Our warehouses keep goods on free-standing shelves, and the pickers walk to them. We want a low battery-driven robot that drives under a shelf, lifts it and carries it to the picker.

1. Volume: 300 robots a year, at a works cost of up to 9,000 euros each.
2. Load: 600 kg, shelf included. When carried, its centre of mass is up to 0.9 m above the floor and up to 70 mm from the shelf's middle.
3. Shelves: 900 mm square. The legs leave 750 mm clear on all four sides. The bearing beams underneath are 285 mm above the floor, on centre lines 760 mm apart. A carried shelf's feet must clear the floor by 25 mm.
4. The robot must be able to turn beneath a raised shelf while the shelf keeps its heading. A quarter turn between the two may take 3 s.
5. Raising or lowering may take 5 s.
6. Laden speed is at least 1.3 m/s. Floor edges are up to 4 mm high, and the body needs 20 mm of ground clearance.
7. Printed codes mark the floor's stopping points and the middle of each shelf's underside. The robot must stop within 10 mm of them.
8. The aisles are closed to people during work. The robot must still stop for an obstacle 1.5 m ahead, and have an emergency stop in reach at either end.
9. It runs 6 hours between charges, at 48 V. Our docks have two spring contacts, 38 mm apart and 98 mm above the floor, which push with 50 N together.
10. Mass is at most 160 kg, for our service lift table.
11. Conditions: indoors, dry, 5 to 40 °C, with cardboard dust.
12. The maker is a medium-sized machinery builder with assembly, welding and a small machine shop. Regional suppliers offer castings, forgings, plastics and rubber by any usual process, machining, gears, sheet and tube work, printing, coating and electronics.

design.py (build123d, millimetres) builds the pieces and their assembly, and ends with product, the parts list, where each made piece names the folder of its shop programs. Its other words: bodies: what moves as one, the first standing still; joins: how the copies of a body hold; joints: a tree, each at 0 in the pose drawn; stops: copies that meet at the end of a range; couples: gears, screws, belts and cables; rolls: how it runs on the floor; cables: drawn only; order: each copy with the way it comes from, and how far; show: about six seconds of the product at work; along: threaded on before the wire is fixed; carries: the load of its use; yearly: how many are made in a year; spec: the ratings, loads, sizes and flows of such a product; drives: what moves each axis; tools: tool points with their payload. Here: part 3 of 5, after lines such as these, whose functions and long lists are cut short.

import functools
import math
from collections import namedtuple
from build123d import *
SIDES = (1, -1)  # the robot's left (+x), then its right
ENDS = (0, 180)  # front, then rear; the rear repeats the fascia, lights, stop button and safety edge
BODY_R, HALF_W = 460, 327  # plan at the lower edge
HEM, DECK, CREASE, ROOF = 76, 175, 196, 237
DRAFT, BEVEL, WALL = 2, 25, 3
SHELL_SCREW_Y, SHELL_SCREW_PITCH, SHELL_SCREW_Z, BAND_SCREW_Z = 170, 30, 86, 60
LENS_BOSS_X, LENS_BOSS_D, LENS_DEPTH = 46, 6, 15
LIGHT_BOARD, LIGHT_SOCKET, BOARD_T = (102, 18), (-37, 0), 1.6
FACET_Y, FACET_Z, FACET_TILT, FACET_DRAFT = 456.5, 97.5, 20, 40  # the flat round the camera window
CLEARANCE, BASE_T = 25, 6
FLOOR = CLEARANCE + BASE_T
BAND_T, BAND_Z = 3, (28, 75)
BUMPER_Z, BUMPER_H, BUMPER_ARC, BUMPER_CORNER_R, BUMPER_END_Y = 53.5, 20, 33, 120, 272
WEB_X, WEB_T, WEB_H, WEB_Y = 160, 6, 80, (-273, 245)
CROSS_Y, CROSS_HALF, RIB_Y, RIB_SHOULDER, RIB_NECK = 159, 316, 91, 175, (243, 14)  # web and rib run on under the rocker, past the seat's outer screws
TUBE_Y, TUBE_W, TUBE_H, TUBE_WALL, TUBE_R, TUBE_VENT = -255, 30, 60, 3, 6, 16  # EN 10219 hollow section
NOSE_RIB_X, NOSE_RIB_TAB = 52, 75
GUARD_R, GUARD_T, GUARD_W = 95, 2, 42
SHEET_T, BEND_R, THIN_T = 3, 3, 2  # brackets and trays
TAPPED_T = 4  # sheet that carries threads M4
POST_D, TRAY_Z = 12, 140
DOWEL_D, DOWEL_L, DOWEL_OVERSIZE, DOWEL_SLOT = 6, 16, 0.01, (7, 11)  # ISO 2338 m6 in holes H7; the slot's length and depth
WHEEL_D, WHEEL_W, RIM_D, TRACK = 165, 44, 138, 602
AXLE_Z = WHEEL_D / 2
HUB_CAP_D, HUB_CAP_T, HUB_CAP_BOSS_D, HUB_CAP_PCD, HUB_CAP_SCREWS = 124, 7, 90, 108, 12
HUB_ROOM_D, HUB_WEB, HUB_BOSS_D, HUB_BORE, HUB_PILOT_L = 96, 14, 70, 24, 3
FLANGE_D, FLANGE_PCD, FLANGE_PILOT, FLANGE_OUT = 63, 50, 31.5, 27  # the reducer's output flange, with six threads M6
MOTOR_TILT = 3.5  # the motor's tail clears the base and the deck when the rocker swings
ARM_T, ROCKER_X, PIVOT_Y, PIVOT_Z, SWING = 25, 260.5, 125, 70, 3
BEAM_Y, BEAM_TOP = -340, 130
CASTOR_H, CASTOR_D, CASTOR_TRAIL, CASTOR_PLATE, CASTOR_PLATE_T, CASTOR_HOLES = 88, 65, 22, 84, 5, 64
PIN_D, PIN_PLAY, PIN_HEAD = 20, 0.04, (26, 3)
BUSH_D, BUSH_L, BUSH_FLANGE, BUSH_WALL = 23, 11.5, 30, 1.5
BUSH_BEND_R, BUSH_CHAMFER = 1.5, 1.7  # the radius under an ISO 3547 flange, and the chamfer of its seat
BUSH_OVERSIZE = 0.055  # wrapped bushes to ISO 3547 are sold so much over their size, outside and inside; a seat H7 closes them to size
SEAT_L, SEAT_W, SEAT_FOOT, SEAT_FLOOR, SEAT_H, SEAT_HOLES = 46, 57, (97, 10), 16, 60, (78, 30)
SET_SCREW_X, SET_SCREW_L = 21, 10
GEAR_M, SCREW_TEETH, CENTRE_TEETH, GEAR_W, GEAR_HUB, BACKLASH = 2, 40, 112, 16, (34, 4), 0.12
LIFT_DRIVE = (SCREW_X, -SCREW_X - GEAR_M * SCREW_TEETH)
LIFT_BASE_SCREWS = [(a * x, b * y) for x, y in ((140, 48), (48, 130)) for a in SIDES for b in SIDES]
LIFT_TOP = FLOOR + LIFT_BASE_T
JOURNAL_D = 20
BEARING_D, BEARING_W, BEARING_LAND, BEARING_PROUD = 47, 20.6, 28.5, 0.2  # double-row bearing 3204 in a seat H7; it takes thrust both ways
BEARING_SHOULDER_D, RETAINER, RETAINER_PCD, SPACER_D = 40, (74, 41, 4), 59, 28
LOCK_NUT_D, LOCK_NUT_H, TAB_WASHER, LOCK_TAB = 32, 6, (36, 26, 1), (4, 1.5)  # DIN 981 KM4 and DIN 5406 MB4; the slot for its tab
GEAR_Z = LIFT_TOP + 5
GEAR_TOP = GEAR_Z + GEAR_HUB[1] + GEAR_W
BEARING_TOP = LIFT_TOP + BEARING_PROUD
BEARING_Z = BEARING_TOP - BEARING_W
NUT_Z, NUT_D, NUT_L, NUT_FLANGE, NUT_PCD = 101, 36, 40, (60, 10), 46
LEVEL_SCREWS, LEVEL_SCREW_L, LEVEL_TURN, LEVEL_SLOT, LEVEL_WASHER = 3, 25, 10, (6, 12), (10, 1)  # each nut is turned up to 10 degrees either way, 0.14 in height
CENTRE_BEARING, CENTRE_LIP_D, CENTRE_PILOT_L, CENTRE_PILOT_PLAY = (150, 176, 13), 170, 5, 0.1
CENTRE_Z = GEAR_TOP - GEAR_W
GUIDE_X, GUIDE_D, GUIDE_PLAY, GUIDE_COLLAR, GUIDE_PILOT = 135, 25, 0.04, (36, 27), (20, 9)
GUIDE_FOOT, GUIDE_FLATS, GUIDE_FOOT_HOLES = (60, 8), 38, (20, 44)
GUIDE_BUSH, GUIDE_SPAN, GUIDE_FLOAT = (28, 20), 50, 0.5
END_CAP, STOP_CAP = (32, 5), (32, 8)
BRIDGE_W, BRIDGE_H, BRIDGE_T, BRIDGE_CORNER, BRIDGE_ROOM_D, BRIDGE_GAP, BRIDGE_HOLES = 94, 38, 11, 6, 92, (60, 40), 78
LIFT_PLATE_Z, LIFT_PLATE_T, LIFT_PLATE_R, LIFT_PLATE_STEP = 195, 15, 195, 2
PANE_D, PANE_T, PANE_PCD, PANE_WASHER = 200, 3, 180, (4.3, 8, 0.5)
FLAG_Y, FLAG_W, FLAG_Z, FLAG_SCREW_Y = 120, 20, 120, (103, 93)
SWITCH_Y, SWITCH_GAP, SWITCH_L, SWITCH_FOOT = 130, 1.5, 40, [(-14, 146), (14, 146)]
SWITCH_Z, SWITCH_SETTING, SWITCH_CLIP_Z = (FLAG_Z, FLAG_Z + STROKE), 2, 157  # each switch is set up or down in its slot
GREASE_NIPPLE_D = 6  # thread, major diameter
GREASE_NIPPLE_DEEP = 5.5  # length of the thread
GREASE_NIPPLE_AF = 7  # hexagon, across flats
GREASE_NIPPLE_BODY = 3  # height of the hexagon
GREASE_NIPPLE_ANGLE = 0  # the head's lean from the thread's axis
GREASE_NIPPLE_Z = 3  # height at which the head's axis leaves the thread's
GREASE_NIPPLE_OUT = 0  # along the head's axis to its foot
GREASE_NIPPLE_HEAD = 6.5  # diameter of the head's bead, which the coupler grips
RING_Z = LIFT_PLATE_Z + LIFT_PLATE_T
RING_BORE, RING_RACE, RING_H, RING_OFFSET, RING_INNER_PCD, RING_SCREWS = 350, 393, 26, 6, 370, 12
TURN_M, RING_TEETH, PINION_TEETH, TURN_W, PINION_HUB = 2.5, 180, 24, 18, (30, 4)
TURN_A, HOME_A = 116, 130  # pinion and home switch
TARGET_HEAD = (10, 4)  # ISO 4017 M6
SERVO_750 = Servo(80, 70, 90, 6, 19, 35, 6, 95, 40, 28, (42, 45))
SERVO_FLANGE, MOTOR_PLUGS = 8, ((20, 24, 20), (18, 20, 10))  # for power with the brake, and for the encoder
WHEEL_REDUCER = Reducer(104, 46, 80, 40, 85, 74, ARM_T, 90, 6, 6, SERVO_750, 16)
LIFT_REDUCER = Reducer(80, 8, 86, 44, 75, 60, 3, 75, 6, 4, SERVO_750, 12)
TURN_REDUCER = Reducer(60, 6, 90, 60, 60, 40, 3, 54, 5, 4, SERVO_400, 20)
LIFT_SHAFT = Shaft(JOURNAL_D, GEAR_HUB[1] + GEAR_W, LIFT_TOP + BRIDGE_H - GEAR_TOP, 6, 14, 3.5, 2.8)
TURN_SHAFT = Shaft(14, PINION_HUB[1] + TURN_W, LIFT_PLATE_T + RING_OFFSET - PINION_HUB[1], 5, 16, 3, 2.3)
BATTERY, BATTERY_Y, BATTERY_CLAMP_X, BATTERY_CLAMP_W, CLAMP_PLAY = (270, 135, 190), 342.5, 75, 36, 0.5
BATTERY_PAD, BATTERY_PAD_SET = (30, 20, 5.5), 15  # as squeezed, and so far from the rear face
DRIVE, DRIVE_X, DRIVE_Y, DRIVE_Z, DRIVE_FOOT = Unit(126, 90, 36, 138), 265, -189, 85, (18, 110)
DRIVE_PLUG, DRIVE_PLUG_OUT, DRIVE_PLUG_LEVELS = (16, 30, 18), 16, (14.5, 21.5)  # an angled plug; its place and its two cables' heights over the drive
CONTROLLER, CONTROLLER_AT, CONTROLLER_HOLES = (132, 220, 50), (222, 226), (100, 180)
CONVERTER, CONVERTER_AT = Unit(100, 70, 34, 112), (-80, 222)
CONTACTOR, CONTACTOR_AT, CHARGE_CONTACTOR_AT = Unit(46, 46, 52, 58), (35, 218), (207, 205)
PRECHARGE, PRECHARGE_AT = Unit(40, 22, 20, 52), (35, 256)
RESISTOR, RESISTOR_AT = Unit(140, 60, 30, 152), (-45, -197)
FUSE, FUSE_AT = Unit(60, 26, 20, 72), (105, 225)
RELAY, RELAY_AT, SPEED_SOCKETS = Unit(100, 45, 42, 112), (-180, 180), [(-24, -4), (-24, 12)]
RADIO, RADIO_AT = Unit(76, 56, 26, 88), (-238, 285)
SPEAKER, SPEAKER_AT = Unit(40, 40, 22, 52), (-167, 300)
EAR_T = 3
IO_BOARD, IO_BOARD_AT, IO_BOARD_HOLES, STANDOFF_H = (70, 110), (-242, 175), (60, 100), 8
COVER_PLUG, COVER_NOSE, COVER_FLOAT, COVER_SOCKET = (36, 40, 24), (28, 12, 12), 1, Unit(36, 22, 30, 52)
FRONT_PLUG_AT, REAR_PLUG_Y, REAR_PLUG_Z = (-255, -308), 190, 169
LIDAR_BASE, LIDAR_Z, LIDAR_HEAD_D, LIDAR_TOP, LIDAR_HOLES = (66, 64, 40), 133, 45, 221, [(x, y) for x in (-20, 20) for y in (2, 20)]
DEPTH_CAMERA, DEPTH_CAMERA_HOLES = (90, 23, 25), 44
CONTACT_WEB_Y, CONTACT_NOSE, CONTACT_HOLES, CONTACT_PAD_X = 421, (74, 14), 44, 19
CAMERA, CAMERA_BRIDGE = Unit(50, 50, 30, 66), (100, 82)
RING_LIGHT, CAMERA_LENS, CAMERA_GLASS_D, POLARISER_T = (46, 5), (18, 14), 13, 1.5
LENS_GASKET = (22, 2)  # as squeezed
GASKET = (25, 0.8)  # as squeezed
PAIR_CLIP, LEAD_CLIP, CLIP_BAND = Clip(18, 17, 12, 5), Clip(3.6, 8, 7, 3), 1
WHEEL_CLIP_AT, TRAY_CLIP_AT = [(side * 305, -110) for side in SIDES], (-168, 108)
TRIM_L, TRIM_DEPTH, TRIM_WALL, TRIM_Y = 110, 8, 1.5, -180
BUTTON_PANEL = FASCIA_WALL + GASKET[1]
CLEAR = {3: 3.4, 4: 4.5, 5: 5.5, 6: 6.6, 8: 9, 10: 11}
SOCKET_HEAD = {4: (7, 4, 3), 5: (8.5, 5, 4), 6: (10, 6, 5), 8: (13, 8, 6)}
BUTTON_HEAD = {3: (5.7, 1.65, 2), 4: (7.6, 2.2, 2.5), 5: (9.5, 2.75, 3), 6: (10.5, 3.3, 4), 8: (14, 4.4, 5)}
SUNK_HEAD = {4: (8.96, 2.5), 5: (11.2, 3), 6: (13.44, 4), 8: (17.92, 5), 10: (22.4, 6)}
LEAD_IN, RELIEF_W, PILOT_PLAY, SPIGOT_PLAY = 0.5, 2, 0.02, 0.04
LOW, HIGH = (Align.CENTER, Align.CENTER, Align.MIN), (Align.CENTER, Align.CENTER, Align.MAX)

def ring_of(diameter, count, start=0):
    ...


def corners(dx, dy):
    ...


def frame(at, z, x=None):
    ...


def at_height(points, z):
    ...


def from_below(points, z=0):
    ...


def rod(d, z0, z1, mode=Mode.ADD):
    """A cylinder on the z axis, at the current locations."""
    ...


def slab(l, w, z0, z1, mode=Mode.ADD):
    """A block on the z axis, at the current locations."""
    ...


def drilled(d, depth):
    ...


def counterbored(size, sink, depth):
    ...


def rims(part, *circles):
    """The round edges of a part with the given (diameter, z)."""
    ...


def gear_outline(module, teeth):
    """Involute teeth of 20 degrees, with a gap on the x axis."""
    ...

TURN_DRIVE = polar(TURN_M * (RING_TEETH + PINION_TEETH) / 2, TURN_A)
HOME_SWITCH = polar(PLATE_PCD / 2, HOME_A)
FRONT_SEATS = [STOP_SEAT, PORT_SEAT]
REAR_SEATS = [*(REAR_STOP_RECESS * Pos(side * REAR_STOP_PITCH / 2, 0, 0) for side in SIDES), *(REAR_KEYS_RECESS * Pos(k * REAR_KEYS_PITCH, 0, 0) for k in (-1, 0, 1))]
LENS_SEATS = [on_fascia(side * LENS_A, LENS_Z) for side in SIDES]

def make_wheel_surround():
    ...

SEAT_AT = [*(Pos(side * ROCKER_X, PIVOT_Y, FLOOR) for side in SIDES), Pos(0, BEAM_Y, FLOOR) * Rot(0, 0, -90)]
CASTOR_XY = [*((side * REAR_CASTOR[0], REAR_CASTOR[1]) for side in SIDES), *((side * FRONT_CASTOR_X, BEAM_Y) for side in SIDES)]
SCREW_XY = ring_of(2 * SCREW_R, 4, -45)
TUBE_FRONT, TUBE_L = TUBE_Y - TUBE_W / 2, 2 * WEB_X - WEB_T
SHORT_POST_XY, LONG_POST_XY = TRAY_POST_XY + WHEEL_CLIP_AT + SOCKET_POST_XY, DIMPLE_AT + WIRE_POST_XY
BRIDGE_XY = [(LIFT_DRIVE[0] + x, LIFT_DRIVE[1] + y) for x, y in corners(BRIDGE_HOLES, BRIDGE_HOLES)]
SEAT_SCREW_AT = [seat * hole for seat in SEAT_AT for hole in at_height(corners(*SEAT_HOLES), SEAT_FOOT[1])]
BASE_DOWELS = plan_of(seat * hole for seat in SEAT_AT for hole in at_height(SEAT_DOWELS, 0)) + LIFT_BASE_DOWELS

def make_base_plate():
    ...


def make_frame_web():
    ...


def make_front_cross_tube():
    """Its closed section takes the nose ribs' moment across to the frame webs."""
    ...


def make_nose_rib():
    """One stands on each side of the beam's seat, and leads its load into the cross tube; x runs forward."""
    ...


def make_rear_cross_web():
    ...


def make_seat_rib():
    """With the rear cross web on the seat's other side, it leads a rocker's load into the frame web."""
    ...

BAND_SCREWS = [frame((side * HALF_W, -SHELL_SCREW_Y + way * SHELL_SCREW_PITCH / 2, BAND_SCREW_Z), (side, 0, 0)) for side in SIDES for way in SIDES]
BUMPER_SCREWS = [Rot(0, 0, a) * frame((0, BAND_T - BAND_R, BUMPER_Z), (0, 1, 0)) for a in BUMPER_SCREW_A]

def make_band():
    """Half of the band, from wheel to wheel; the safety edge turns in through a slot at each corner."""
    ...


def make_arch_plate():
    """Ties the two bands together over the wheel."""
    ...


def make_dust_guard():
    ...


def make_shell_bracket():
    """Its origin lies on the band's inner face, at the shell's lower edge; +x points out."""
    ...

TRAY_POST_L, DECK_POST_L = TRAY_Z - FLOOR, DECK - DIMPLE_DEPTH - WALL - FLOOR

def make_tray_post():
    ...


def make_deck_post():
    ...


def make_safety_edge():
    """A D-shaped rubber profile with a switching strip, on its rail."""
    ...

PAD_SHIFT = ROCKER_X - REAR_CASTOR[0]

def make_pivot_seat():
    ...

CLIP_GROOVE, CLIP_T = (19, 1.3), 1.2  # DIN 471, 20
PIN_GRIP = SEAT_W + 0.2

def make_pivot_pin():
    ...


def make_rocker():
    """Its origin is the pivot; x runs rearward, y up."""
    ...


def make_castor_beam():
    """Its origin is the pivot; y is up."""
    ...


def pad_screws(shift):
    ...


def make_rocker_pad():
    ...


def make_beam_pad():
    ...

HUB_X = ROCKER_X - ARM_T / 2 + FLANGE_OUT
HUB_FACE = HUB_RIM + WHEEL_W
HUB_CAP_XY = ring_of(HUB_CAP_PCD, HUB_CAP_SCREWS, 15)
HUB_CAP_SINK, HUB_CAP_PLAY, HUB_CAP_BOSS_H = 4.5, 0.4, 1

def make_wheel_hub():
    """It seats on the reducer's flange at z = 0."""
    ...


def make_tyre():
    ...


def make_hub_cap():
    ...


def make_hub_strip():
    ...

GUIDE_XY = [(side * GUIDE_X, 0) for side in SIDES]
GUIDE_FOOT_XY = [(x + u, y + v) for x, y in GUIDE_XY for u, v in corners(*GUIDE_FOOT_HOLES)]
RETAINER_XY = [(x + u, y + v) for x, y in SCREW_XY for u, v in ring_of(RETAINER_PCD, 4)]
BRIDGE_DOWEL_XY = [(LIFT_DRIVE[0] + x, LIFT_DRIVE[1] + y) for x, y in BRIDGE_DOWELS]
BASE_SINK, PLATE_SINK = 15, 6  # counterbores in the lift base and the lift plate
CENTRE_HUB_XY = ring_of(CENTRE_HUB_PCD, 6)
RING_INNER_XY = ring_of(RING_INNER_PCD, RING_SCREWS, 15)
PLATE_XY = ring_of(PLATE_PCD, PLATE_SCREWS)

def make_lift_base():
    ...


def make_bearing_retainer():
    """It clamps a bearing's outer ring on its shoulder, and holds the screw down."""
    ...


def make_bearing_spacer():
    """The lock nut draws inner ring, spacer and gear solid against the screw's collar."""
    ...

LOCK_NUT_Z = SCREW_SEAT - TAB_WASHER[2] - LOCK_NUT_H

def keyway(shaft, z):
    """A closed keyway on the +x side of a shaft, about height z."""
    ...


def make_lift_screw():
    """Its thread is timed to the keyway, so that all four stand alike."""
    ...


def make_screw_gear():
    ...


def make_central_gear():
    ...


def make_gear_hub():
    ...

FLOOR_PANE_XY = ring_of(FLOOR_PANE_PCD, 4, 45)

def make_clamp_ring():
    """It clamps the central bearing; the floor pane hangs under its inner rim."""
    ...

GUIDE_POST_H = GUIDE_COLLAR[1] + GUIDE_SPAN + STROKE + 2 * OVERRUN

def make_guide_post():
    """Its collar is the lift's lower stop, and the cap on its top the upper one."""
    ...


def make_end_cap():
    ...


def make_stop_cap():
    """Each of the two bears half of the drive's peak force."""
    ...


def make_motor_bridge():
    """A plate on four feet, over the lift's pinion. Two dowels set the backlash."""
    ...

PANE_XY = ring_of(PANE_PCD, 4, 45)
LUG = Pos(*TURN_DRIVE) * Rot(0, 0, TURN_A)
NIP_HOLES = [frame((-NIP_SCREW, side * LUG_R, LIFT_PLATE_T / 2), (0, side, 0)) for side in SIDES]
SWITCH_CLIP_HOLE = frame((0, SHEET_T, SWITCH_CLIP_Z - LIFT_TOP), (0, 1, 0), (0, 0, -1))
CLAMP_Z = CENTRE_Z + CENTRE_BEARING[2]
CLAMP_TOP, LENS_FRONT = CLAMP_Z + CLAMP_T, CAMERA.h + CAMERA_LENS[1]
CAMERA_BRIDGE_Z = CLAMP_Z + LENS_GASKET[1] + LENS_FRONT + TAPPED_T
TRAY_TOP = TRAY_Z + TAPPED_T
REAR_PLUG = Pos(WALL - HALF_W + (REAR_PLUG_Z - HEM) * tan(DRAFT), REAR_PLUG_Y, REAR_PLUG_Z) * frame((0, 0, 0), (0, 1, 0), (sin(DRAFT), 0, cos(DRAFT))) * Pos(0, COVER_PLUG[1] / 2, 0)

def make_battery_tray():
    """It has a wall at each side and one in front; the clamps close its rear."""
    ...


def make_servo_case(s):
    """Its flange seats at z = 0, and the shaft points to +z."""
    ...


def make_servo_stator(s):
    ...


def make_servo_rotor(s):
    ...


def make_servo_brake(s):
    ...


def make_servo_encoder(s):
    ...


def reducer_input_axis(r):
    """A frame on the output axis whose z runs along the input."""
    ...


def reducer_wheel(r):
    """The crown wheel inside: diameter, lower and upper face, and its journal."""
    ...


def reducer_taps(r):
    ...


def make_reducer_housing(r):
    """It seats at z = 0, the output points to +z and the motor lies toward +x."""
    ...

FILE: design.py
def make_reducer_input(r):
    """The pinion, with the keyed hub that takes the motor's shaft."""
    s, hub = r.servo, r.bell - r.servo.shaft_l - 3
    with BuildPart() as pinion:
        with Locations(reducer_input_axis(r)):
            rod(s.shaft, reducer_wheel(r)[3] / 2 + 2, hub)
            rod(s.shaft + 12, hub, r.bell - 5)
            rod(s.shaft, hub + 2.5, r.bell, Mode.SUBTRACT)
            with Locations((0, -s.shaft / 2)):
                slab(s.key, s.key, hub + 2.5, r.bell, Mode.SUBTRACT)
    return pinion.part

def make_reducer_output(r, shaft=None):
    wheel, low, high, journal = reducer_wheel(r)
    with BuildPart() as output:
        rod(wheel, low, high)
        rod(journal, 6.2 - r.depth, shaft.shoulder if shaft else FLANGE_OUT)
        if shaft:
            end = shaft.shoulder + shaft.length - 0.5
            rod(shaft.d, shaft.shoulder, end)
            chamfer(rims(output, (shaft.d, end)), LEAD_IN)
            keyway(shaft, shaft.shoulder + shaft.length / 2)
            rod(6, end - 14, end, Mode.SUBTRACT)
        else:
            rod(FLANGE_D, 6.2, FLANGE_OUT)
            rod(FLANGE_PILOT, FLANGE_OUT - 4, FLANGE_OUT, Mode.SUBTRACT)
            chamfer(rims(output, (FLANGE_PILOT, FLANGE_OUT)), LEAD_IN)
            with Locations(*at_height(ring_of(FLANGE_PCD, 6), FLANGE_OUT)):
                drilled(6, 14)
    return output.part


# ---------------------------------------------------------------- bought: bearings and castors

RING_TOP, RING_BALL_Z, RING_SINK = RING_OFFSET + RING_H, (RING_OFFSET + RING_H) / 2, 7


def make_slewing_inner_ring():
    with BuildPart() as ring:
        rod(RING_RACE - 1, 0, RING_H)
        Hole(RING_BORE / 2)
        chamfer(rims(ring, (RING_BORE, 0)), 1)
        with Locations((0, 0, RING_BALL_Z)):
            Torus(RING_RACE / 2, 5)  # the row of balls
        with Locations(*at_height(RING_INNER_XY, RING_H)):
            counterbored(6, RING_SINK, RING_H)
    return ring.part


def make_slewing_outer_ring():
    with BuildPart() as ring:
        rod(TURN_M * (RING_TEETH - 3), RING_OFFSET, RING_TOP)
        extrude(gear_outline(TURN_M, RING_TEETH).moved(Pos(0, 0, RING_OFFSET)), amount=TURN_W)
        Hole(RING_RACE / 2 + 0.5)
        with Locations((0, 0, RING_BALL_Z)):
            Torus(RING_RACE / 2, 5.05, mode=Mode.SUBTRACT)
        with Locations(*at_height(PLATE_XY, RING_TOP)):
            drilled(8, 18)
        with Locations(*from_below([HOME_SWITCH], RING_OFFSET)):
            drilled(6, 12)
    return ring.part


def bearing_ring(bore, outside, width):
    with BuildPart() as ring:
        rod(outside, 0, width)
        Hole(bore / 2)
        chamfer(ring.edges().filter_by(GeomType.CIRCLE), 0.3)
    return ring.part


def ball_rows(bore, outside, width, land, rows, play=0, mode=Mode.ADD):
    with Locations(*[(0, 0, width * (k + 0.5) / rows) for k in range(rows)]):
        Torus((bore + outside) / 4, width / rows / 4 + (bore + outside - 2 * land) / 16 + play, mode=mode)


def make_inner_ring(bore, outside, width, land, rows):
    """With its balls."""
    with BuildPart() as ring:
        add(bearing_ring(bore, land, width))
        ball_rows(bore, outside, width, land, rows)
    return ring.part


def make_outer_ring(bore, outside, width, land, rows):
    with BuildPart() as ring:
        add(bearing_ring(bore + outside - land, outside, width))
        ball_rows(bore, outside, width, land, rows, 0.03, Mode.SUBTRACT)
    return ring.part


DOUBLE_BEARING, THIN_BEARING = (JOURNAL_D, BEARING_D, BEARING_W, BEARING_LAND, 2), (*CENTRE_BEARING, 159, 1)


def make_tab_washer():
    """Its inner tab lies in the screw's slot, and an outer one is bent down into the nut."""
    (tips, face, t), w = TAB_WASHER, LOCK_TAB[0] - 0.2
    with BuildPart() as washer:
        with BuildSketch():
            Circle(face / 2)
            with PolarLocations(face / 2, 11):
                Rectangle(tips - face, w)
            Circle(JOURNAL_D / 2 + 0.05, mode=Mode.SUBTRACT)
            with Locations((JOURNAL_D / 2, 0)):
                Rectangle(2 * LOCK_TAB[1] - 0.2, w)
        extrude(amount=t)
        with Locations((LOCK_NUT_D / 2 - t, 0)):
            slab(t, w, -4, 0)
        with Locations((LOCK_NUT_D / 2 + 1.5, 0)):
            slab(4, w, 0, t, Mode.SUBTRACT)
    return washer.part


def make_lock_nut():
    with BuildPart() as nut:
        rod(LOCK_NUT_D, 0, LOCK_NUT_H - 1)
        rod(TAB_WASHER[1], 0, LOCK_NUT_H)
        Hole(JOURNAL_D / 2)
        with PolarLocations(LOCK_NUT_D / 2, 4):
            slab(4, 4, 0, LOCK_NUT_H, Mode.SUBTRACT)
    return nut.part


def make_key(shaft):
    with BuildPart() as key:
        with BuildSketch():
            SlotOverall(shaft.key_l, shaft.key)
        extrude(amount=shaft.key)
    return key.part


def make_pivot_bush():
    d, bore = BUSH_D + BUSH_OVERSIZE, PIN_D + BUSH_OVERSIZE
    with BuildPart() as bush:
        rod(BUSH_FLANGE, 0, BUSH_WALL)
        rod(d, BUSH_WALL - BUSH_L, 0)
        Hole(bore / 2)
        fillet(rims(bush, (d, 0)), BUSH_BEND_R)
        chamfer(rims(bush, (d, BUSH_WALL - BUSH_L), (bore, BUSH_WALL)), LEAD_IN)
    return bush.part


def make_guide_bush():
    return bearing_ring(GUIDE_D + BUSH_OVERSIZE, GUIDE_BUSH[0] + BUSH_OVERSIZE, GUIDE_BUSH[1])


def make_circlip():
    inner = CLIP_GROOVE[0] / 2
    with BuildPart() as clip:
        with BuildSketch():
            with Locations((0, 0.5)):
                Circle(inner + 2.1)
            with Locations((0, -inner - 1)):
                RectangleRounded(11.6, 5.6, 1)
            Circle(inner, mode=Mode.SUBTRACT)
            Rectangle(3.6, 2 * inner, align=(Align.CENTER, Align.MAX), mode=Mode.SUBTRACT)
            with Locations((-3.8, -inner - 1.6), (3.8, -inner - 1.6)):
                Circle(1, mode=Mode.SUBTRACT)
        extrude(amount=CLIP_T)
    return clip.part


CASTOR_AXLE = (0, CASTOR_TRAIL, CASTOR_D / 2 - CASTOR_H)
CASTOR_RACES = ((27, -9.5, 2.5), (13, -15, 2))  # two rows of balls: radius, height, ball radius


def make_castor_plate():
    """Its top lies at z = 0; the king pin and both rows of balls belong to it."""
    with BuildPart() as plate:
        with BuildSketch():
            RectangleRounded(CASTOR_PLATE, CASTOR_PLATE, 10)
            with Locations(*corners(CASTOR_HOLES, CASTOR_HOLES)):
                Circle(CLEAR[8] / 2, mode=Mode.SUBTRACT)
        extrude(amount=-CASTOR_PLATE_T)
        rod(66, -9, 0)
        rod(14, -19, 0)
        rod(32, -19, -15.5)
        for r, z, ball in CASTOR_RACES:
            with Locations((0, 0, z)):
                Torus(r, ball)
    return plate.part


def make_castor_fork():
    with BuildPart() as fork:
        rod(68, -21.5, -10)
        with BuildSketch(Plane.YZ):
            Polygon((-22, -21), (CASTOR_TRAIL - 10, CASTOR_AXLE[2] - 7), (CASTOR_TRAIL + 12, CASTOR_AXLE[2]), (30, -21), align=None)
            with Locations(CASTOR_AXLE[1:]):
                Circle(13)
                Circle(6.05, mode=Mode.SUBTRACT)
        extrude(amount=4.5, both=True)
        rod(14.2, -19.5, 0, Mode.SUBTRACT)
        rod(33, -19.5, -14.5, Mode.SUBTRACT)
        for r, z, ball in CASTOR_RACES:
            with Locations((0, 0, z)):
                Torus(r, ball + 0.02, mode=Mode.SUBTRACT)
    return fork.part


def make_castor_wheel():
    """Both wheels, on their axle."""
    with BuildPart() as wheels:
        rod(CASTOR_D, 5, 25)
        fillet(wheels.edges().filter_by(GeomType.CIRCLE), 3)
        rod(44, 23, 25, Mode.SUBTRACT)
        rod(12, 0, 25)
        rod(20, 4.6, 5)
        mirror(about=Plane.XY)
    return wheels.part


# ---------------------------------------------------------------- bought: sensors, buttons and electrics

LIDAR_HEAD = LIDAR_TOP - LIDAR_Z
LIDAR_SOCKETS = [frame((side * 12, LIDAR_BASE[1] / 2, LIDAR_BASE[2] / 2), (0, 1, 0)) for side in SIDES]


def make_lidar():
    l, w, h = LIDAR_BASE
    with BuildPart() as lidar:
        with BuildSketch():
            RectangleRounded(l, w, 4)
        extrude(amount=h)
        with Locations((0, 0, h)):
            Cone(29, LIDAR_HEAD_D / 2, 7, align=LOW)
        rod(LIDAR_HEAD_D, h, LIDAR_HEAD)
        fillet(rims(lidar, (LIDAR_HEAD_D, LIDAR_HEAD)), 2)
        rod(LIDAR_HEAD_D + 1.6, LIDAR_HEAD - 15, LIDAR_HEAD - 9)
        rod(LIDAR_HEAD_D + 0.8, LIDAR_HEAD - 9, LIDAR_HEAD - 5)
        rod(37, LIDAR_HEAD - 0.6, LIDAR_HEAD, Mode.SUBTRACT)
        with Locations(*at_height(corners(l - 14, w - 14), h)):  # the cover's screws
            drilled(8, 1.5)
            rod(5.5, -1.5, 0)
        with Locations(*from_below(LIDAR_HOLES)):
            drilled(4, 8)
        with Locations(*LIDAR_SOCKETS):
            rod(12, 0, 6)  # M12 sockets for data and for the field outputs
    return lidar.part


def make_lidar_cap():
    with BuildPart() as cap:
        rod(37, LIDAR_HEAD - 0.6, LIDAR_HEAD)
    return cap.part


def make_depth_camera():
    """Its back lies at y = 0, and it looks toward -y."""
    l, depth, h = DEPTH_CAMERA
    with BuildPart() as camera:
        with BuildSketch(Plane.XZ):
            SlotOverall(l, h)
        extrude(amount=depth)
        with Locations(*[frame((x, -depth, 0), (0, -1, 0)) for x in (-28, 0, 28)]):
            drilled(10, 1)
        with Locations(*[frame((side * DEPTH_CAMERA_HOLES / 2, 0, 0), (0, 1, 0)) for side in SIDES]):
            drilled(4, 8)
    return camera.part


def make_code_camera():
    """It looks along +z through a ring light."""
    with BuildPart() as camera:
        add(housing_with_ears(CAMERA, 4))
        rod(RING_LIGHT[0], CAMERA.h, CAMERA.h + RING_LIGHT[1])
        rod(CAMERA_LENS[0], CAMERA.h, LENS_FRONT)
        rod(CAMERA_GLASS_D, LENS_FRONT - 2, LENS_FRONT, Mode.SUBTRACT)
        with Locations(frame((0, CAMERA.w / 2, CAMERA.h / 2), (0, 1, 0))):
            slab(12, 12, 0, 14)  # angled M12 plug
    return camera.part


def make_lens_gasket():
    with BuildPart() as gasket:
        rod(LENS_GASKET[0], LENS_FRONT, LENS_FRONT + LENS_GASKET[1])
        Hole(CAMERA_GLASS_D / 2)
    return gasket.part


def make_polariser():
    """It is pushed on the lens. Its brim covers the ring light and its crown the lens, crossed: light that a pane mirrors is stopped, and light from a label passes."""
    brim = CAMERA.h + RING_LIGHT[1]
    with BuildPart() as cap:
        rod(RING_LIGHT[0], brim, brim + POLARISER_T)
        rod(CAMERA_LENS[0] + 2 * POLARISER_T, brim, LENS_FRONT + POLARISER_T)
        rod(CAMERA_LENS[0] - 0.06, brim, LENS_FRONT, Mode.SUBTRACT)
    return cap.part


def make_proximity_switch():
    """Its sensing face lies at z = 0."""
    with BuildPart() as switch:
        rod(8, -SWITCH_L, 0)
        chamfer(switch.edges().filter_by(GeomType.CIRCLE), LEAD_IN)
    return switch.part


def panel_stem(length):
    rod(22, -length, 0)


def make_panel_gasket():
    with BuildPart() as gasket:
        rod(GASKET[0], -GASKET[1], 0)
        Hole(11)
    return gasket.part


def make_panel_nut():
    with BuildPart() as nut:
        rod(28, -BUTTON_PANEL - 5, -BUTTON_PANEL)
        with PolarLocations(14, 8):
            rod(3, -BUTTON_PANEL - 5, 0, Mode.SUBTRACT)
        Hole(11)
    return nut.part


def make_stop_collar():
    with BuildPart() as body:
        rod(30, 0, 5)
        fillet(rims(body, (30, 5)), 1)
        with Locations((0, 0, 2.5)):
            Torus(15, 0.5, mode=Mode.SUBTRACT)
        panel_stem(13)
        rod(17, -17, 0)
        with Locations((0, 0, -19)):
            Cone(8, 9, 2, align=LOW)  # bead for the contact block
    return body.part


def make_stop_head():
    with BuildPart() as head:
        rod(30, 9, 20)
        fillet(rims(head, (30, 20)), 4)
        rod(27, 5, 9)
        rod(19, 19.5, 20, Mode.SUBTRACT)
    return head.part


def make_stop_contacts():
    with BuildPart() as contacts:
        slab(28, 28, -21, -13)
        rod(17.1, -17, 0, Mode.SUBTRACT)
        rod(18.2, -19.2, -16.95, Mode.SUBTRACT)
        with GridLocations(10, 0, 2, 1):
            slab(9.7, 32, -44, -21)
    return contacts.part


def make_capped_socket():
    with BuildPart() as socket:
        rod(30, 0, 6)
        chamfer(rims(socket, (30, 6)), 1)
        panel_stem(26)
        rod(18, -6, 6, Mode.SUBTRACT)
    return socket.part


def make_socket_cap():
    """A rubber cap with a pull tab, on a looped tether."""
    with BuildPart() as cap:
        rod(25, 6, 9.5)
        fillet(rims(cap, (25, 9.5)), 1.5)
        rod(18, 1, 6)
        with Locations((0, 13)):
            slab(9, 5, 6.5, 8.5)
        with BuildSketch(Plane.YZ):
            with Locations(Pos(-19, 9.5) * Rot(0, 0, -15)):
                SlotOverall(19, 6)
                SlotOverall(16, 3, mode=Mode.SUBTRACT)
        extrude(amount=2.5, both=True)
        rod(30.4, -1, 6, Mode.SUBTRACT)
        rod(18, 1, 6)
    return cap.part


def make_panel_button(keyed=False):
    with BuildPart() as button:
        rod(25, 0, 2.5)
        chamfer(rims(button, (25, 2.5)), 1)
        rod(17, 2.5, 3.5)
        panel_stem(30)
        if keyed:
            slab(2, 8, -12, 3.5, Mode.SUBTRACT)
    return button.part


CONTACT_REACH = BODY_R - 2 - CONTACT_WEB_Y


def make_contact_block():
    """Its back lies at z = 0; its nose stands in the rear fascia's slot."""
    with BuildPart() as block:
        slab(CONTACT_NOSE[0] + 6, 24, 0, CONTACT_REACH - 16)
        with BuildSketch():
            SlotOverall(*CONTACT_NOSE)
        extrude(amount=CONTACT_REACH)
        with GridLocations(2 * CONTACT_PAD_X, 0, 2, 1):
            rod(6, CONTACT_REACH - 12, CONTACT_REACH, Mode.SUBTRACT)
        with Locations(*from_below([(side * CONTACT_HOLES / 2, 0) for side in SIDES])):
            drilled(4, 8)
    return block.part


def make_contact_pad():
    with BuildPart() as pad:
        with BuildSketch():
            SlotOverall(28, CONTACT_NOSE[1] - 3)
        extrude(amount=2)
        rod(6, -12, 0)
    return pad.part


def housing_with_ears(unit, screw):
    """A box that stands on z = 0, with a screw hole at each end of its base."""
    with BuildPart() as box:
        with BuildSketch():
            RectangleRounded(unit.l, unit.w, 3)
        extrude(amount=unit.h)
        with BuildSketch():
            RectangleRounded(unit.holes + 12, min(unit.w - 8, 30), 4)
            with GridLocations(unit.holes, 0, 2, 1):
                Circle(CLEAR[screw] / 2, mode=Mode.SUBTRACT)
        extrude(amount=EAR_T)
    return box.part


def cooling_fins(unit, count):
    with GridLocations(0, (unit.w - 12) / (count - 1), 1, count):
        slab(unit.l, 4, unit.h - 8, unit.h, Mode.SUBTRACT)


DRIVE_SOCKETS = [(k - 2.5) * 20 for k in range(6)]


def make_servo_drive():
    with BuildPart() as drive:
        add(housing_with_ears(DRIVE, 4))
        cooling_fins(DRIVE, 10)
        with Locations(*[(x, DRIVE.w / 2, DRIVE_PLUG_OUT) for x in DRIVE_SOCKETS]):
            Box(*DRIVE_PLUG, align=(Align.CENTER, Align.MIN, Align.MIN))  # keyed, angled plugs in their sockets
    return drive.part


def make_converter():
    with BuildPart() as converter:
        add(housing_with_ears(CONVERTER, 5))
        cooling_fins(CONVERTER, 8)
        with Locations((0, CONVERTER.w / 2)):
            slab(60, 24, 6, 20)  # terminals
    return converter.part


CONTACTOR_STUDS = 22


def make_contactor():
    with BuildPart() as contactor:
        add(housing_with_ears(CONTACTOR._replace(h=10), 5))
        rod(CONTACTOR.l - 4, 0, CONTACTOR.h - 8)
        with GridLocations(0, CONTACTOR_STUDS, 1, 2):
            rod(8, 0, CONTACTOR.h)  # main studs
    return contactor.part


def make_fuse_holder():
    with BuildPart() as holder:
        add(housing_with_ears(FUSE, 5))
        chamfer(holder.faces().sort_by(Axis.Z)[-1].edges(), 2)
    return holder.part


def make_precharge_unit():
    return housing_with_ears(PRECHARGE, 5)


def make_braking_resistor():
    with BuildPart() as resistor:
        add(housing_with_ears(RESISTOR, 5))
        cooling_fins(RESISTOR, 7)
    return resistor.part


def make_cover_plug():
    """It is bonded into a cover. Its nose points to -z, and finds the socket as the cover goes home."""
    l, w, depth = COVER_NOSE
    with BuildPart() as plug:
        slab(*COVER_PLUG[:2], 0, COVER_PLUG[2])
        slab(l, w, -depth, 0)
        chamfer(plug.faces().sort_by(Axis.Z)[0].edges(), 3)
    return plug.part


def socket_mouth(place):
    l, w, depth = COVER_NOSE
    with Locations(place):
        slab(l + 2 * COVER_FLOAT, w + 2 * COVER_FLOAT, -depth - COVER_FLOAT, 0, Mode.SUBTRACT)


FRONT_PLUG_Z = DECK - WALL - COVER_PLUG[2]
FRONT_SOCKET_TOP, REAR_SOCKET_Z = FRONT_PLUG_Z - COVER_FLOAT - TRAY_Z, round(REAR_PLUG.position.Z - TRAY_TOP, 1)


def make_upright_socket():
    """It hangs between two posts, by its ears."""
    with BuildPart() as socket:
        add(housing_with_ears(COVER_SOCKET._replace(h=FRONT_SOCKET_TOP), 5))
        slab(COVER_SOCKET.l, COVER_SOCKET.w, FRONT_SOCKET_TOP - COVER_SOCKET.h, 0)
        socket_mouth(Pos(0, 0, FRONT_SOCKET_TOP))
    return socket.part


def make_level_socket():
    """It stands on a tray, with its mouth toward +x."""
    with BuildPart() as socket:
        add(housing_with_ears(COVER_SOCKET._replace(l=COVER_SOCKET.h, h=REAR_SOCKET_Z + COVER_SOCKET.l / 2), 4))
        socket_mouth(frame((COVER_SOCKET.h / 2, 0, REAR_SOCKET_Z), (1, 0, 0), (0, 0, 1)))
    return socket.part


def make_safety_relay():
    with BuildPart() as relay:
        add(housing_with_ears(RELAY, 4))
        with GridLocations(RELAY.l, 0, 2, 1):
            slab(30, RELAY.w, RELAY.h - 14, RELAY.h, Mode.SUBTRACT)  # terminal steps
        with Locations(*SPEED_SOCKETS):
            rod(10, RELAY.h, RELAY.h + 2)  # keyed sockets of the speed monitor
    return relay.part


def make_radio():
    with BuildPart() as radio:
        add(housing_with_ears(RADIO, 4))
        with Locations((0, 12)), GridLocations(44, 0, 2, 1):
            rod(9, RADIO.h, RADIO.h + 26)  # stub aerials
    return radio.part


def make_speaker():
    with BuildPart() as speaker:
        add(housing_with_ears(SPEAKER, 4))
        with Locations((0, 0, SPEAKER.h)):
            Cone(6, 17, 5, align=HIGH, mode=Mode.SUBTRACT)
    return speaker.part


CONTROLLER_SOCKETS = [*(frame((-CONTROLLER[0] / 2, y, z), (-1, 0, 0)) for z in (12, 30) for y in (-60, -30, 0, 30)),
                      *(frame((x, -CONTROLLER[1] / 2, 28), (0, -1, 0)) for x in range(-50, 51, 20)), frame((0, CONTROLLER[1] / 2, 14), (0, 1, 0))]


def make_controller():
    l, w, h = CONTROLLER
    with BuildPart() as controller:
        with BuildSketch():
            RectangleRounded(l, w, 8)
        extrude(amount=h)
        with GridLocations(10, 0, 11, 1):
            slab(5, w, h - 8, h, Mode.SUBTRACT)  # cooling fins
        with Locations(*CONTROLLER_SOCKETS):
            rod(12, 0, 4)  # keyed sockets
        with Locations(*from_below(corners(*CONTROLLER_HOLES))):
            drilled(4, 8)
    return controller.part


BATTERY_SOCKET, BATTERY_DATA = (112, 72), (112, 141)


def make_battery():
    l, w, h = BATTERY
    with BuildPart() as battery:
        slab(l, w, 0, h)
        fillet(battery.edges(), 3)
        slab(100, 50, h - 22, h, Mode.SUBTRACT)  # grip recess
        slab(100, 14, h - 8, h)
        with Locations((BATTERY_SOCKET[0], -w / 2, BATTERY_SOCKET[1])):
            Box(36, 6, 40)  # keyed socket
        with Locations((BATTERY_DATA[0], -w / 2, BATTERY_DATA[1])):
            Box(14, 6, 14)
    return battery.part


def make_battery_pad():
    with BuildPart() as pad:
        Box(*BATTERY_PAD, align=LOW)
    return pad.part


def make_cable_clip(clip):
    """A P-clip that lies on z = 0; its screw hole is the origin, and its loop lies toward -x and runs along y."""
    r = clip.d / 2 + CLIP_BAND
    with BuildPart() as band:
        with BuildSketch(Plane.XZ):
            with Locations((-clip.reach, r)):
                Circle(r)
            with Locations((-clip.reach, 0)):
                Rectangle(clip.reach + clip.w / 2, 2 * CLIP_BAND, align=(Align.MIN, Align.MIN))
            with Locations((-clip.reach, r)):
                Circle(clip.d / 2, mode=Mode.SUBTRACT)
        extrude(amount=clip.w / 2, both=True)
        Hole(clip.screw / 2 + 0.15)
    return band.part


def make_edge_trim():
    """It sits on an edge that runs along x at z = 0."""
    with BuildPart() as trim:
        slab(TRIM_L, WEB_T + 2 * TRIM_WALL, -TRIM_DEPTH, TRIM_WALL)
        fillet(trim.edges().filter_by(Axis.X).group_by(Axis.Z)[-1], TRIM_WALL)
        slab(TRIM_L, WEB_T, -TRIM_DEPTH, 0, Mode.SUBTRACT)
    return trim.part


# ---------------------------------------------------------------- bought: fasteners


def shank(d, length, key, top, depth):
    """A screw's shank, and the hexagon socket in its head."""
    with Locations((0, 0, -length)):
        Cone(d / 2 - 0.4, d / 2, 0.4, align=LOW)
    rod(d, 0.4 - length, 0)
    with BuildSketch() as socket:
        RegularPolygon(key / 2, 6, major_radius=False)
    extrude(socket.sketch.moved(Pos(0, 0, top)), amount=-depth, mode=Mode.SUBTRACT)


@functools.cache
def make_socket_screw(d, length):
    head, height, key = SOCKET_HEAD[d]
    with BuildPart() as screw:
        rod(head, 0, height)
        chamfer(rims(screw, (head, height)), 0.1 * d)
        shank(d, length, key, height, 0.55 * height)
    return screw.part


@functools.cache
def make_button_screw(d, length):
    head, height, key = BUTTON_HEAD[d]
    with BuildPart() as screw:
        with BuildSketch(Plane.XZ):
            with BuildLine():
                Polyline((0.7 * key, height), (0, height), (0, 0), (head / 2, 0), (head / 2, 0.15 * height))
                RadiusArc((head / 2, 0.15 * height), (0.7 * key, height), -0.6 * head)
            make_face()
        revolve(axis=Axis.Z)
        shank(d, length, key, height, 0.7 * height)
    return screw.part


@functools.cache
def make_sunk_screw(d, length):
    head, key = SUNK_HEAD[d]
    with BuildPart() as screw:
        Cone(d / 2, head / 2, (head - d) / 2, align=HIGH)
        shank(d, length, key, 0, 0.4 * d)
    return screw.part


def make_level_screw():
    """A socket screw with a captive washer."""
    with BuildPart() as screw:
        add(make_socket_screw(5, LEVEL_SCREW_L).moved(Pos(0, 0, LEVEL_WASHER[1])))
        rod(LEVEL_WASHER[0], 0, LEVEL_WASHER[1])
    return screw.part


def make_dowel():
    with BuildPart() as dowel:
        rod(DOWEL_D + DOWEL_OVERSIZE, 0, DOWEL_L)
        chamfer(dowel.edges().filter_by(GeomType.CIRCLE), 0.6)
    return dowel.part


def make_grease_nipple_nipple():
    lean = math.radians(GREASE_NIPPLE_ANGLE)
    along = (math.sin(lean), 0, math.cos(lean))
    with BuildPart() as nipple:
        Cylinder(GREASE_NIPPLE_D / 2, GREASE_NIPPLE_DEEP, align=(Align.CENTER, Align.CENTER, Align.MAX))
        chamfer(nipple.edges().group_by(Axis.Z)[0], 0.6)
        with BuildSketch():
            RegularPolygon(GREASE_NIPPLE_AF / 2, 6, major_radius=False, rotation=30)  # a flat faces +x
        extrude(amount=GREASE_NIPPLE_BODY)
        with BuildSketch(Plane(origin=(0, 0, GREASE_NIPPLE_Z), x_dir=(along[2], 0, -along[0]), z_dir=(0, -1, 0))):  # half the head
            f = GREASE_NIPPLE_OUT
            Polygon((0, 0), (3, 0), (3, f), (2.45, f + 1.4), (2.45, f + 2.8), (GREASE_NIPPLE_HEAD / 2, f + 3.8), (GREASE_NIPPLE_HEAD / 2, f + 4.9), (1.6, f + 7.5), (0, f + 7.5), align=None)
        revolve(axis=Axis((0, 0, GREASE_NIPPLE_Z), along))
        with Locations(Plane(origin=(0, 0, GREASE_NIPPLE_Z), x_dir=(along[2], 0, -along[0]), z_dir=along).offset(GREASE_NIPPLE_OUT + 7.5)):
            Cylinder(1, 1, mode=Mode.SUBTRACT)
            with Locations((0, 0, -0.9)):
                Sphere(0.9)  # the ball that closes it
        with Locations((0, 0, -GREASE_NIPPLE_DEEP)):
            Cylinder(1.25, GREASE_NIPPLE_DEEP + GREASE_NIPPLE_Z, align=(Align.CENTER, Align.CENTER, Align.MIN), mode=Mode.SUBTRACT)
    return nipple.part


def make_set_screw():
    with BuildPart() as screw:
        shank(6, SET_SCREW_L, 3, 0, 3.9)
    return screw.part


def make_tapping_screw():
    with BuildPart() as screw:
        rod(5.5, 0, 2.4)
        fillet(rims(screw, (5.5, 2.4)), 1)
        rod(2.9, -7.2, 0)
        with Locations((0, 0, -9.5)):
            Cone(0.3, 1.45, 2.3, align=LOW)
        with Locations(Rot(0, 0, 0), Rot(0, 0, 90)):
            slab(3, 0.7, 1, 2.4, Mode.SUBTRACT)
    return screw.part


def hexagon(flats, bore, height):
    with BuildPart() as piece:
        with BuildSketch():
            RegularPolygon(flats / 2, 6, major_radius=False)
            Circle(bore / 2, mode=Mode.SUBTRACT)
        extrude(amount=height)
    return piece.part


def make_spring_washer():
    """Its screw is tightened only until it lies flat, which the acrylic bears."""
    with BuildPart() as washer:
        rod(PANE_WASHER[1], 0, PANE_WASHER[2])
        Hole(PANE_WASHER[0] / 2)
    return washer.part


def make_switch_nut():
    return hexagon(13, 8, 4)


def make_target_screw():
    with BuildPart() as screw:
        with BuildSketch():
            RegularPolygon(TARGET_HEAD[0] / 2, 6, major_radius=False)
        extrude(amount=TARGET_HEAD[1])
        rod(6, -10, 0)
    return screw.part


def make_standoff():
    with BuildPart() as standoff:
        add(hexagon(5.5, 3, STANDOFF_H))
        rod(3, -TAPPED_T, 2)
    return standoff.part


# ---------------------------------------------------------------- where the copies stand

UP, DOWN, FORWARD, BACK = (0, 0, 1), (0, 0, -1), (0, -1, 0), (0, 1, 0)


def on_axle(side, x):
    """A frame on the wheels' axis: z points out, y up."""
    return frame((side * x, 0, AXLE_Z), (side, 0, 0), (0, side, 0))


def each(places, *within):
    """Every place within each of the places."""
    return [place * inner for place in places for inner in within]


def flipped(z=0):
    return from_below([(0, 0)], z)[0]


def motor_on(r, turn):
    """The motor's place on its reducer; the turn sets where its plugs point."""
    return frame((r.bell, 0, -r.drop), (-1, 0, 0), DOWN) * Rot(0, 0, turn)


def motor_screws(s):
    return from_below(ring_of(s.pcd, 4, 45), -SERVO_FLANGE)


def key_seat(shaft, z):
    return frame((shaft.d / 2 - shaft.key_depth, 0, z), (1, 0, 0), UP)


BOTH_ENDS = [Rot(0, 0, a) for a in ENDS]
ARCH_X = HALF_W - BAND_T - SHEET_T
SHELL_BRACKETS = [Pos(side * (HALF_W - BAND_T), end * SHELL_SCREW_Y, HEM) * Rot(0, 0, 90 - 90 * side) for end in (-1, 1) for side in SIDES]
LENSES = each(BOTH_ENDS, *LENS_SEATS)
LIGHT_BOARDS = [lens * Pos(0, 0, -LENS_DEPTH - BOARD_T) * Rot(0, 0, turn) for lens, turn in zip(LENSES, 2 * ENDS)]  # each has its socket toward the middle
PANEL_PLACES = each([*FRONT_SEATS, *each(BOTH_ENDS[1:], *REAR_SEATS)], Pos(0, 0, GASKET[1]))
FRONT_STOP, SERVICE_PORT, REAR_STOP, CHARGING_PORT, RELEASE_KEY, RESET_BUTTON, POWER_BUTTON = PANEL_PLACES
STOPS = [FRONT_STOP, REAR_STOP]
FRONT_PLUG, FRONT_SOCKET_PLACE = (Pos(*FRONT_PLUG_AT, z) * Rot(0, 0, 90) for z in (FRONT_PLUG_Z, TRAY_Z))

ROCKERS = [frame((side * ROCKER_X, PIVOT_Y, PIVOT_Z), (1, 0, 0), BACK) for side in SIDES]
BEAM = frame((0, BEAM_Y, PIVOT_Z), FORWARD, (1, 0, 0))
BUSHES = each([*ROCKERS, BEAM], Pos(0, 0, ARM_T / 2), flipped(-ARM_T / 2))
PINS = each(SEAT_AT, frame((SEAT_W / 2, 0, PIVOT_Z - FLOOR), (1, 0, 0), BACK))
CASTORS = at_height(CASTOR_XY, CASTOR_H)
PADS = [castor * Rot(0, 0, turn) for castor, turn in zip(CASTORS, (0, 180, 90, 90))]
PAD_SCREWS = [pad * screw for pad, shift in zip(PADS, (PAD_SHIFT, PAD_SHIFT, 0, 0)) for screw in pad_screws(shift)]
CASTOR_WHEELS = each(CASTORS, frame(CASTOR_AXLE, (1, 0, 0)))
WHEEL_OUTPUTS = [on_axle(side, ROCKER_X - ARM_T / 2) for side in SIDES]
WHEEL_REDUCERS = [output * Rot(0, 0, 90 + side * (90 - MOTOR_TILT)) for output, side in zip(WHEEL_OUTPUTS, SIDES)]
HUBS = [on_axle(side, HUB_X) for side in SIDES]

LIFT_SCREWS = [Pos(x, y, GEAR_TOP) * Rot(0, 0, math.degrees(math.atan2(y, x))) for x, y in SCREW_XY]
NUTS = each(LIFT_SCREWS, Pos(0, 0, NUT_Z - GEAR_TOP))
LIFT_REDUCER_AT = frame((*LIFT_DRIVE, LIFT_TOP + BRIDGE_H), DOWN, (-1, 0, 0))
LIFT_PINION = Pos(*LIFT_DRIVE, GEAR_Z) * Rot(0, 0, 180 / SCREW_TEETH)
LIFT_OUTPUT = LIFT_PINION * flipped(LIFT_TOP + BRIDGE_H - GEAR_Z)
TURN_REDUCER_AT = Pos(*TURN_DRIVE, LIFT_PLATE_Z)
TURN_OUTPUT = TURN_REDUCER_AT * Rot(0, 0, TURN_A + 180 - 180 / PINION_TEETH)
STOP_CAPS = at_height(GUIDE_XY, LIFT_TOP + GUIDE_POST_H)
END_CAPS = [LIFT_PINION * flipped(), TURN_OUTPUT * Pos(0, 0, TURN_SHAFT.shoulder + TURN_SHAFT.length)]
MOTORS = [*(reducer * motor_on(WHEEL_REDUCER, turn) for reducer, turn in zip(WHEEL_REDUCERS, (0, 180))), LIFT_REDUCER_AT * motor_on(LIFT_REDUCER, 0)]
TURN_MOTOR = TURN_REDUCER_AT * motor_on(TURN_REDUCER, 0)
ROTORS = [*each(WHEEL_REDUCERS, motor_on(WHEEL_REDUCER, 0)), LIFT_REDUCER_AT * motor_on(LIFT_REDUCER, 0)]
CAMERAS = [frame((0, 0, CAMERA_BRIDGE_Z - TAPPED_T), DOWN, BACK), Pos(0, 0, CAMERA_BRIDGE_Z)]

HOME_TIP = RING_Z + RING_OFFSET - TARGET_HEAD[1] - SWITCH_GAP
SWITCHES = [*(frame((0, FLAG_Y + SWITCH_GAP, z), FORWARD, (1, 0, 0)) for z in SWITCH_Z), Pos(*HOME_SWITCH, HOME_TIP)]
SWITCH_NUTS = [*(frame((0, y, z), way, (1, 0, 0)) for y, way in ((SWITCH_Y + SHEET_T, BACK), (SWITCH_Y, FORWARD)) for z in SWITCH_Z), *from_below([HOME_SWITCH], LIFT_PLATE_Z)]

DRIVE_BRACKETS = [Pos(side * DRIVE_X, DRIVE_Y, FLOOR) * Rot(0, 0, 90 - 90 * side) for side in SIDES]
DRIVES = each(DRIVE_BRACKETS, frame((0, 0, DRIVE_Z - FLOOR), (1, 0, 0), BACK))
CONTACT_BLOCK = frame((0, CONTACT_WEB_Y, FACET_Z), BACK, (1, 0, 0))
IO_BOARD_Z, PANE_TOP = TRAY_TOP + STANDOFF_H, RING_Z + LIFT_PLATE_STEP + PANE_T
PANE_FIXINGS = at_height(PANE_XY, PANE_TOP) + from_below(FLOOR_PANE_XY, CLAMP_Z - PANE_T)
NIP_GUARD = Pos(0, 0, LIFT_PLATE_Z) * LUG
NIP_SCREWS = each(each([NIP_GUARD], *NIP_HOLES), Pos(0, 0, THIN_T))
WIRE_PLATE_Z = FLOOR + DECK_POST_L
PAIR_CLIPS = [*(frame((*at, TRAY_Z), UP, (side, 0, 0)) for at, side in zip(WHEEL_CLIP_AT, SIDES)), Pos(*TRAY_CLIP_AT, TRAY_TOP) * Rot(0, 0, 180)]
HOME_CLIP = Pos(0, SWITCH_Y, LIFT_TOP) * SWITCH_CLIP_HOLE
TRIMS = [*(Pos(side * (WEB_X - WEB_T - TRIM_L / 2), CROSS_Y, FLOOR + WEB_H) for side in SIDES), *(Pos(side * WEB_X, TRIM_Y, FLOOR + TUBE_H) * Rot(0, 0, 90) for side in SIDES)]


def placed(piece, places):
    return [place * piece for place in places]


if __name__ == "__main__":
    assembly = Compound(children=[
        # Frame
        Pos(0, 0, CLEARANCE) * make_base_plate(),  # Base plate-1
        *placed(make_frame_web(), [frame((side * WEB_X, 0, FLOOR), (1, 0, 0), BACK) for side in SIDES]),  # Frame web
        Pos(0, TUBE_Y, FLOOR + TUBE_H / 2) * make_front_cross_tube(),  # Front cross tube-1
        *placed(make_nose_rib(), [frame((side * NOSE_RIB_X, TUBE_FRONT, FLOOR), (-1, 0, 0), FORWARD) for side in SIDES]),  # Nose rib
        frame((0, CROSS_Y, FLOOR), FORWARD, (1, 0, 0)) * make_rear_cross_web(),  # Rear cross web-1
        *placed(make_seat_rib(), [frame((0, RIB_Y, FLOOR), (0, -side, 0), (side, 0, 0)) for side in SIDES]),  # Seat rib
        *placed(make_band(), BOTH_ENDS),  # Band
        *placed(make_arch_plate(), [on_axle(side, ARCH_X) for side in SIDES]),  # Arch plate
        *placed(make_dust_guard(), [on_axle(side, ARCH_X - GUARD_W) for side in SIDES]),  # Dust guard
        Pos(0, BATTERY_Y, FLOOR) * make_battery_tray(),  # Battery tray-1
        *placed(make_wheel_surround(), [on_axle(side, ARCH_X + SHEET_T) for side in SIDES]),  # Wheel surround
        *placed(make_shell_bracket(), SHELL_BRACKETS),  # Shell bracket
        *placed(make_sunk_screw(4, 8), each(BOTH_ENDS, *BAND_SCREWS)),  # Band screw
        *placed(make_safety_edge(), each(BOTH_ENDS, Pos(0, 0, BUMPER_Z))),  # Safety edge
        *placed(make_button_screw(4, 8), each(BOTH_ENDS, *BUMPER_SCREWS)),  # Edge screw
        *placed(make_tray_post(), at_height(SHORT_POST_XY, FLOOR)),  # Tray post
        *placed(make_deck_post(), at_height(LONG_POST_XY, FLOOR)),  # Deck post
        *placed(make_sunk_screw(5, 16), from_below(SHORT_POST_XY + LONG_POST_XY, CLEARANCE)),  # Post screw
        *placed(make_dowel(), at_height(BASE_DOWELS, CLEARANCE) + at_height(BRIDGE_DOWEL_XY, LIFT_TOP - DOWEL_L / 2)),  # Dowel
        # Rockers, beam and castors
        *placed(make_pivot_seat(), SEAT_AT),  # Pivot seat
        *placed(make_socket_screw(6, 16), SEAT_SCREW_AT),  # Seat screw, thread lock
        *placed(make_pivot_pin(), PINS),  # Pivot pin
        *placed(make_circlip(), each(PINS, Pos(0, 0, -PIN_GRIP - CLIP_GROOVE[1]))),  # Circlip
        *placed(make_set_screw(), each(SEAT_AT, Pos(SET_SCREW_X, 0, PIVOT_Z - FLOOR + (PIN_D - PIN_PLAY) / 2 + SET_SCREW_L))),  # Pin set screw, thread lock
        *placed(make_rocker(), ROCKERS),  # Rocker
        BEAM * make_castor_beam(),  # Castor beam-1
        *placed(make_pivot_bush(), BUSHES),  # Pivot bush
        *placed(make_rocker_pad(), PADS[:2]),  # Rocker pad
        *placed(make_beam_pad(), PADS[2:]),  # Beam pad
        *placed(make_sunk_screw(8, 25), PAD_SCREWS),  # Pad screw, thread lock
        *placed(make_castor_plate(), CASTORS),  # Castor plate
        *placed(make_castor_fork(), CASTORS),  # Castor fork
        *placed(make_castor_wheel(), CASTOR_WHEELS),  # Castor wheel
        *placed(make_socket_screw(8, 16), each(CASTORS, *from_below(corners(CASTOR_HOLES, CASTOR_HOLES), -CASTOR_PLATE_T))),  # Castor screw, thread lock
        # Motors and wheels
        *placed(make_servo_case(SERVO_750), MOTORS),  # Motor case
        *placed(make_servo_stator(SERVO_750), MOTORS),  # Motor stator
        *placed(make_servo_rotor(SERVO_750), ROTORS),  # Motor rotor
        *placed(make_servo_brake(SERVO_750), MOTORS),  # Motor brake
        *placed(make_servo_encoder(SERVO_750), MOTORS),  # Motor encoder
        *placed(make_socket_screw(6, 20), each(MOTORS, *motor_screws(SERVO_750))),  # Motor screw, thread lock
        *placed(make_reducer_housing(WHEEL_REDUCER), WHEEL_REDUCERS),  # Wheel reducer housing
        *placed(make_reducer_input(WHEEL_REDUCER), WHEEL_REDUCERS),  # Wheel reducer input
        *placed(make_reducer_output(WHEEL_REDUCER), WHEEL_OUTPUTS),  # Wheel reducer output
        *placed(make_button_screw(6, 35), each(WHEEL_REDUCERS, *at_height(reducer_taps(WHEEL_REDUCER), ARM_T))),  # Wheel reducer screw, thread lock
        *placed(make_wheel_hub(), HUBS),  # Wheel hub
        *placed(make_tyre(), [on_axle(side, TRACK / 2) for side in SIDES]),  # Tyre
        *placed(make_socket_screw(6, 25), each(HUBS, *at_height(ring_of(FLANGE_PCD, 6), HUB_WEB))),  # Hub screw, thread lock
        *placed(make_hub_cap(), each(HUBS, Pos(0, 0, HUB_FACE - HUB_CAP_T))),  # Hub cap
        *placed(make_socket_screw(4, 10), each(HUBS, *at_height(HUB_CAP_XY, HUB_FACE - HUB_CAP_SINK))),  # Hub cap screw, thread lock
        *placed(make_hub_strip(), each(HUBS, Pos(0, 0, HUB_FACE + HUB_CAP_BOSS_H))),  # Hub strip
        # Lift, its fixed side
        Pos(0, 0, FLOOR) * make_lift_base(),  # Lift base-1
        *placed(make_socket_screw(6, 16), at_height(LIFT_BASE_SCREWS, LIFT_TOP - BASE_SINK)),  # Lift base screw
        *placed(make_outer_ring(*DOUBLE_BEARING), at_height(SCREW_XY, BEARING_Z)),  # Screw bearing outer ring
        *placed(make_inner_ring(*DOUBLE_BEARING), at_height(SCREW_XY, BEARING_Z)),  # Screw bearing inner ring
        *placed(make_bearing_retainer(), at_height(SCREW_XY, BEARING_TOP)),  # Bearing retainer
        *placed(make_sunk_screw(5, 16), at_height(RETAINER_XY, BEARING_TOP + RETAINER[2])),  # Retainer screw, thread lock
        *placed(make_bearing_spacer(), at_height(SCREW_XY, BEARING_TOP)),  # Bearing spacer
        *placed(make_lift_screw(), LIFT_SCREWS),  # Lift screw
        *placed(make_screw_gear(), [*each(LIFT_SCREWS, Pos(0, 0, -LIFT_SHAFT.length)), LIFT_PINION]),  # Screw gear
        *placed(make_key(LIFT_SHAFT), [*each(LIFT_SCREWS, key_seat(LIFT_SHAFT, -LIFT_SHAFT.length / 2)), LIFT_PINION * key_seat(LIFT_SHAFT, LIFT_SHAFT.length / 2)]),  # Gear key
        *placed(make_tab_washer(), each(LIFT_SCREWS, Pos(0, 0, LOCK_NUT_Z + LOCK_NUT_H))),  # Tab washer
        *placed(make_lock_nut(), each(LIFT_SCREWS, Pos(0, 0, LOCK_NUT_Z))),  # Bearing nut
        Pos(0, 0, LIFT_TOP) * make_gear_hub(),  # Gear hub-1
        Pos(0, 0, CENTRE_Z) * make_inner_ring(*THIN_BEARING),  # Central bearing inner ring-1
        Pos(0, 0, CENTRE_Z) * make_outer_ring(*THIN_BEARING),  # Central bearing outer ring-1
        Pos(0, 0, CENTRE_Z) * Rot(0, 0, 180 / CENTRE_TEETH) * make_central_gear(),  # Central gear-1
        Pos(0, 0, CLAMP_Z) * make_clamp_ring(),  # Clamp ring-1
        *placed(make_socket_screw(5, 40), [Pos(x, y, CLAMP_TOP + (TAPPED_T if abs(y) < 1 else 0)) for x, y in CENTRE_HUB_XY]),  # Gear hub screw
        *placed(make_guide_post(), at_height(GUIDE_XY, LIFT_TOP)),  # Guide post
        *placed(make_socket_screw(6, 20), at_height(GUIDE_FOOT_XY, LIFT_TOP + GUIDE_FOOT[1])),  # Guide post screw, thread lock
        *placed(make_stop_cap(), STOP_CAPS),  # Stop cap
        *placed(make_sunk_screw(10, 25), each(STOP_CAPS, Pos(0, 0, STOP_CAP[1]))),  # Stop cap screw, thread lock
        *placed(make_end_cap(), END_CAPS),  # End cap
        *placed(make_sunk_screw(6, 16), each(END_CAPS, Pos(0, 0, END_CAP[1]))),  # End cap screw, thread lock
        Pos(*LIFT_DRIVE, LIFT_TOP) * make_motor_bridge(),  # Motor bridge-1
        *placed(make_socket_screw(6, 20), from_below(BRIDGE_XY, FLOOR + BASE_SINK)),  # Bridge screw
        LIFT_REDUCER_AT * make_reducer_housing(LIFT_REDUCER),  # Lift reducer housing-1
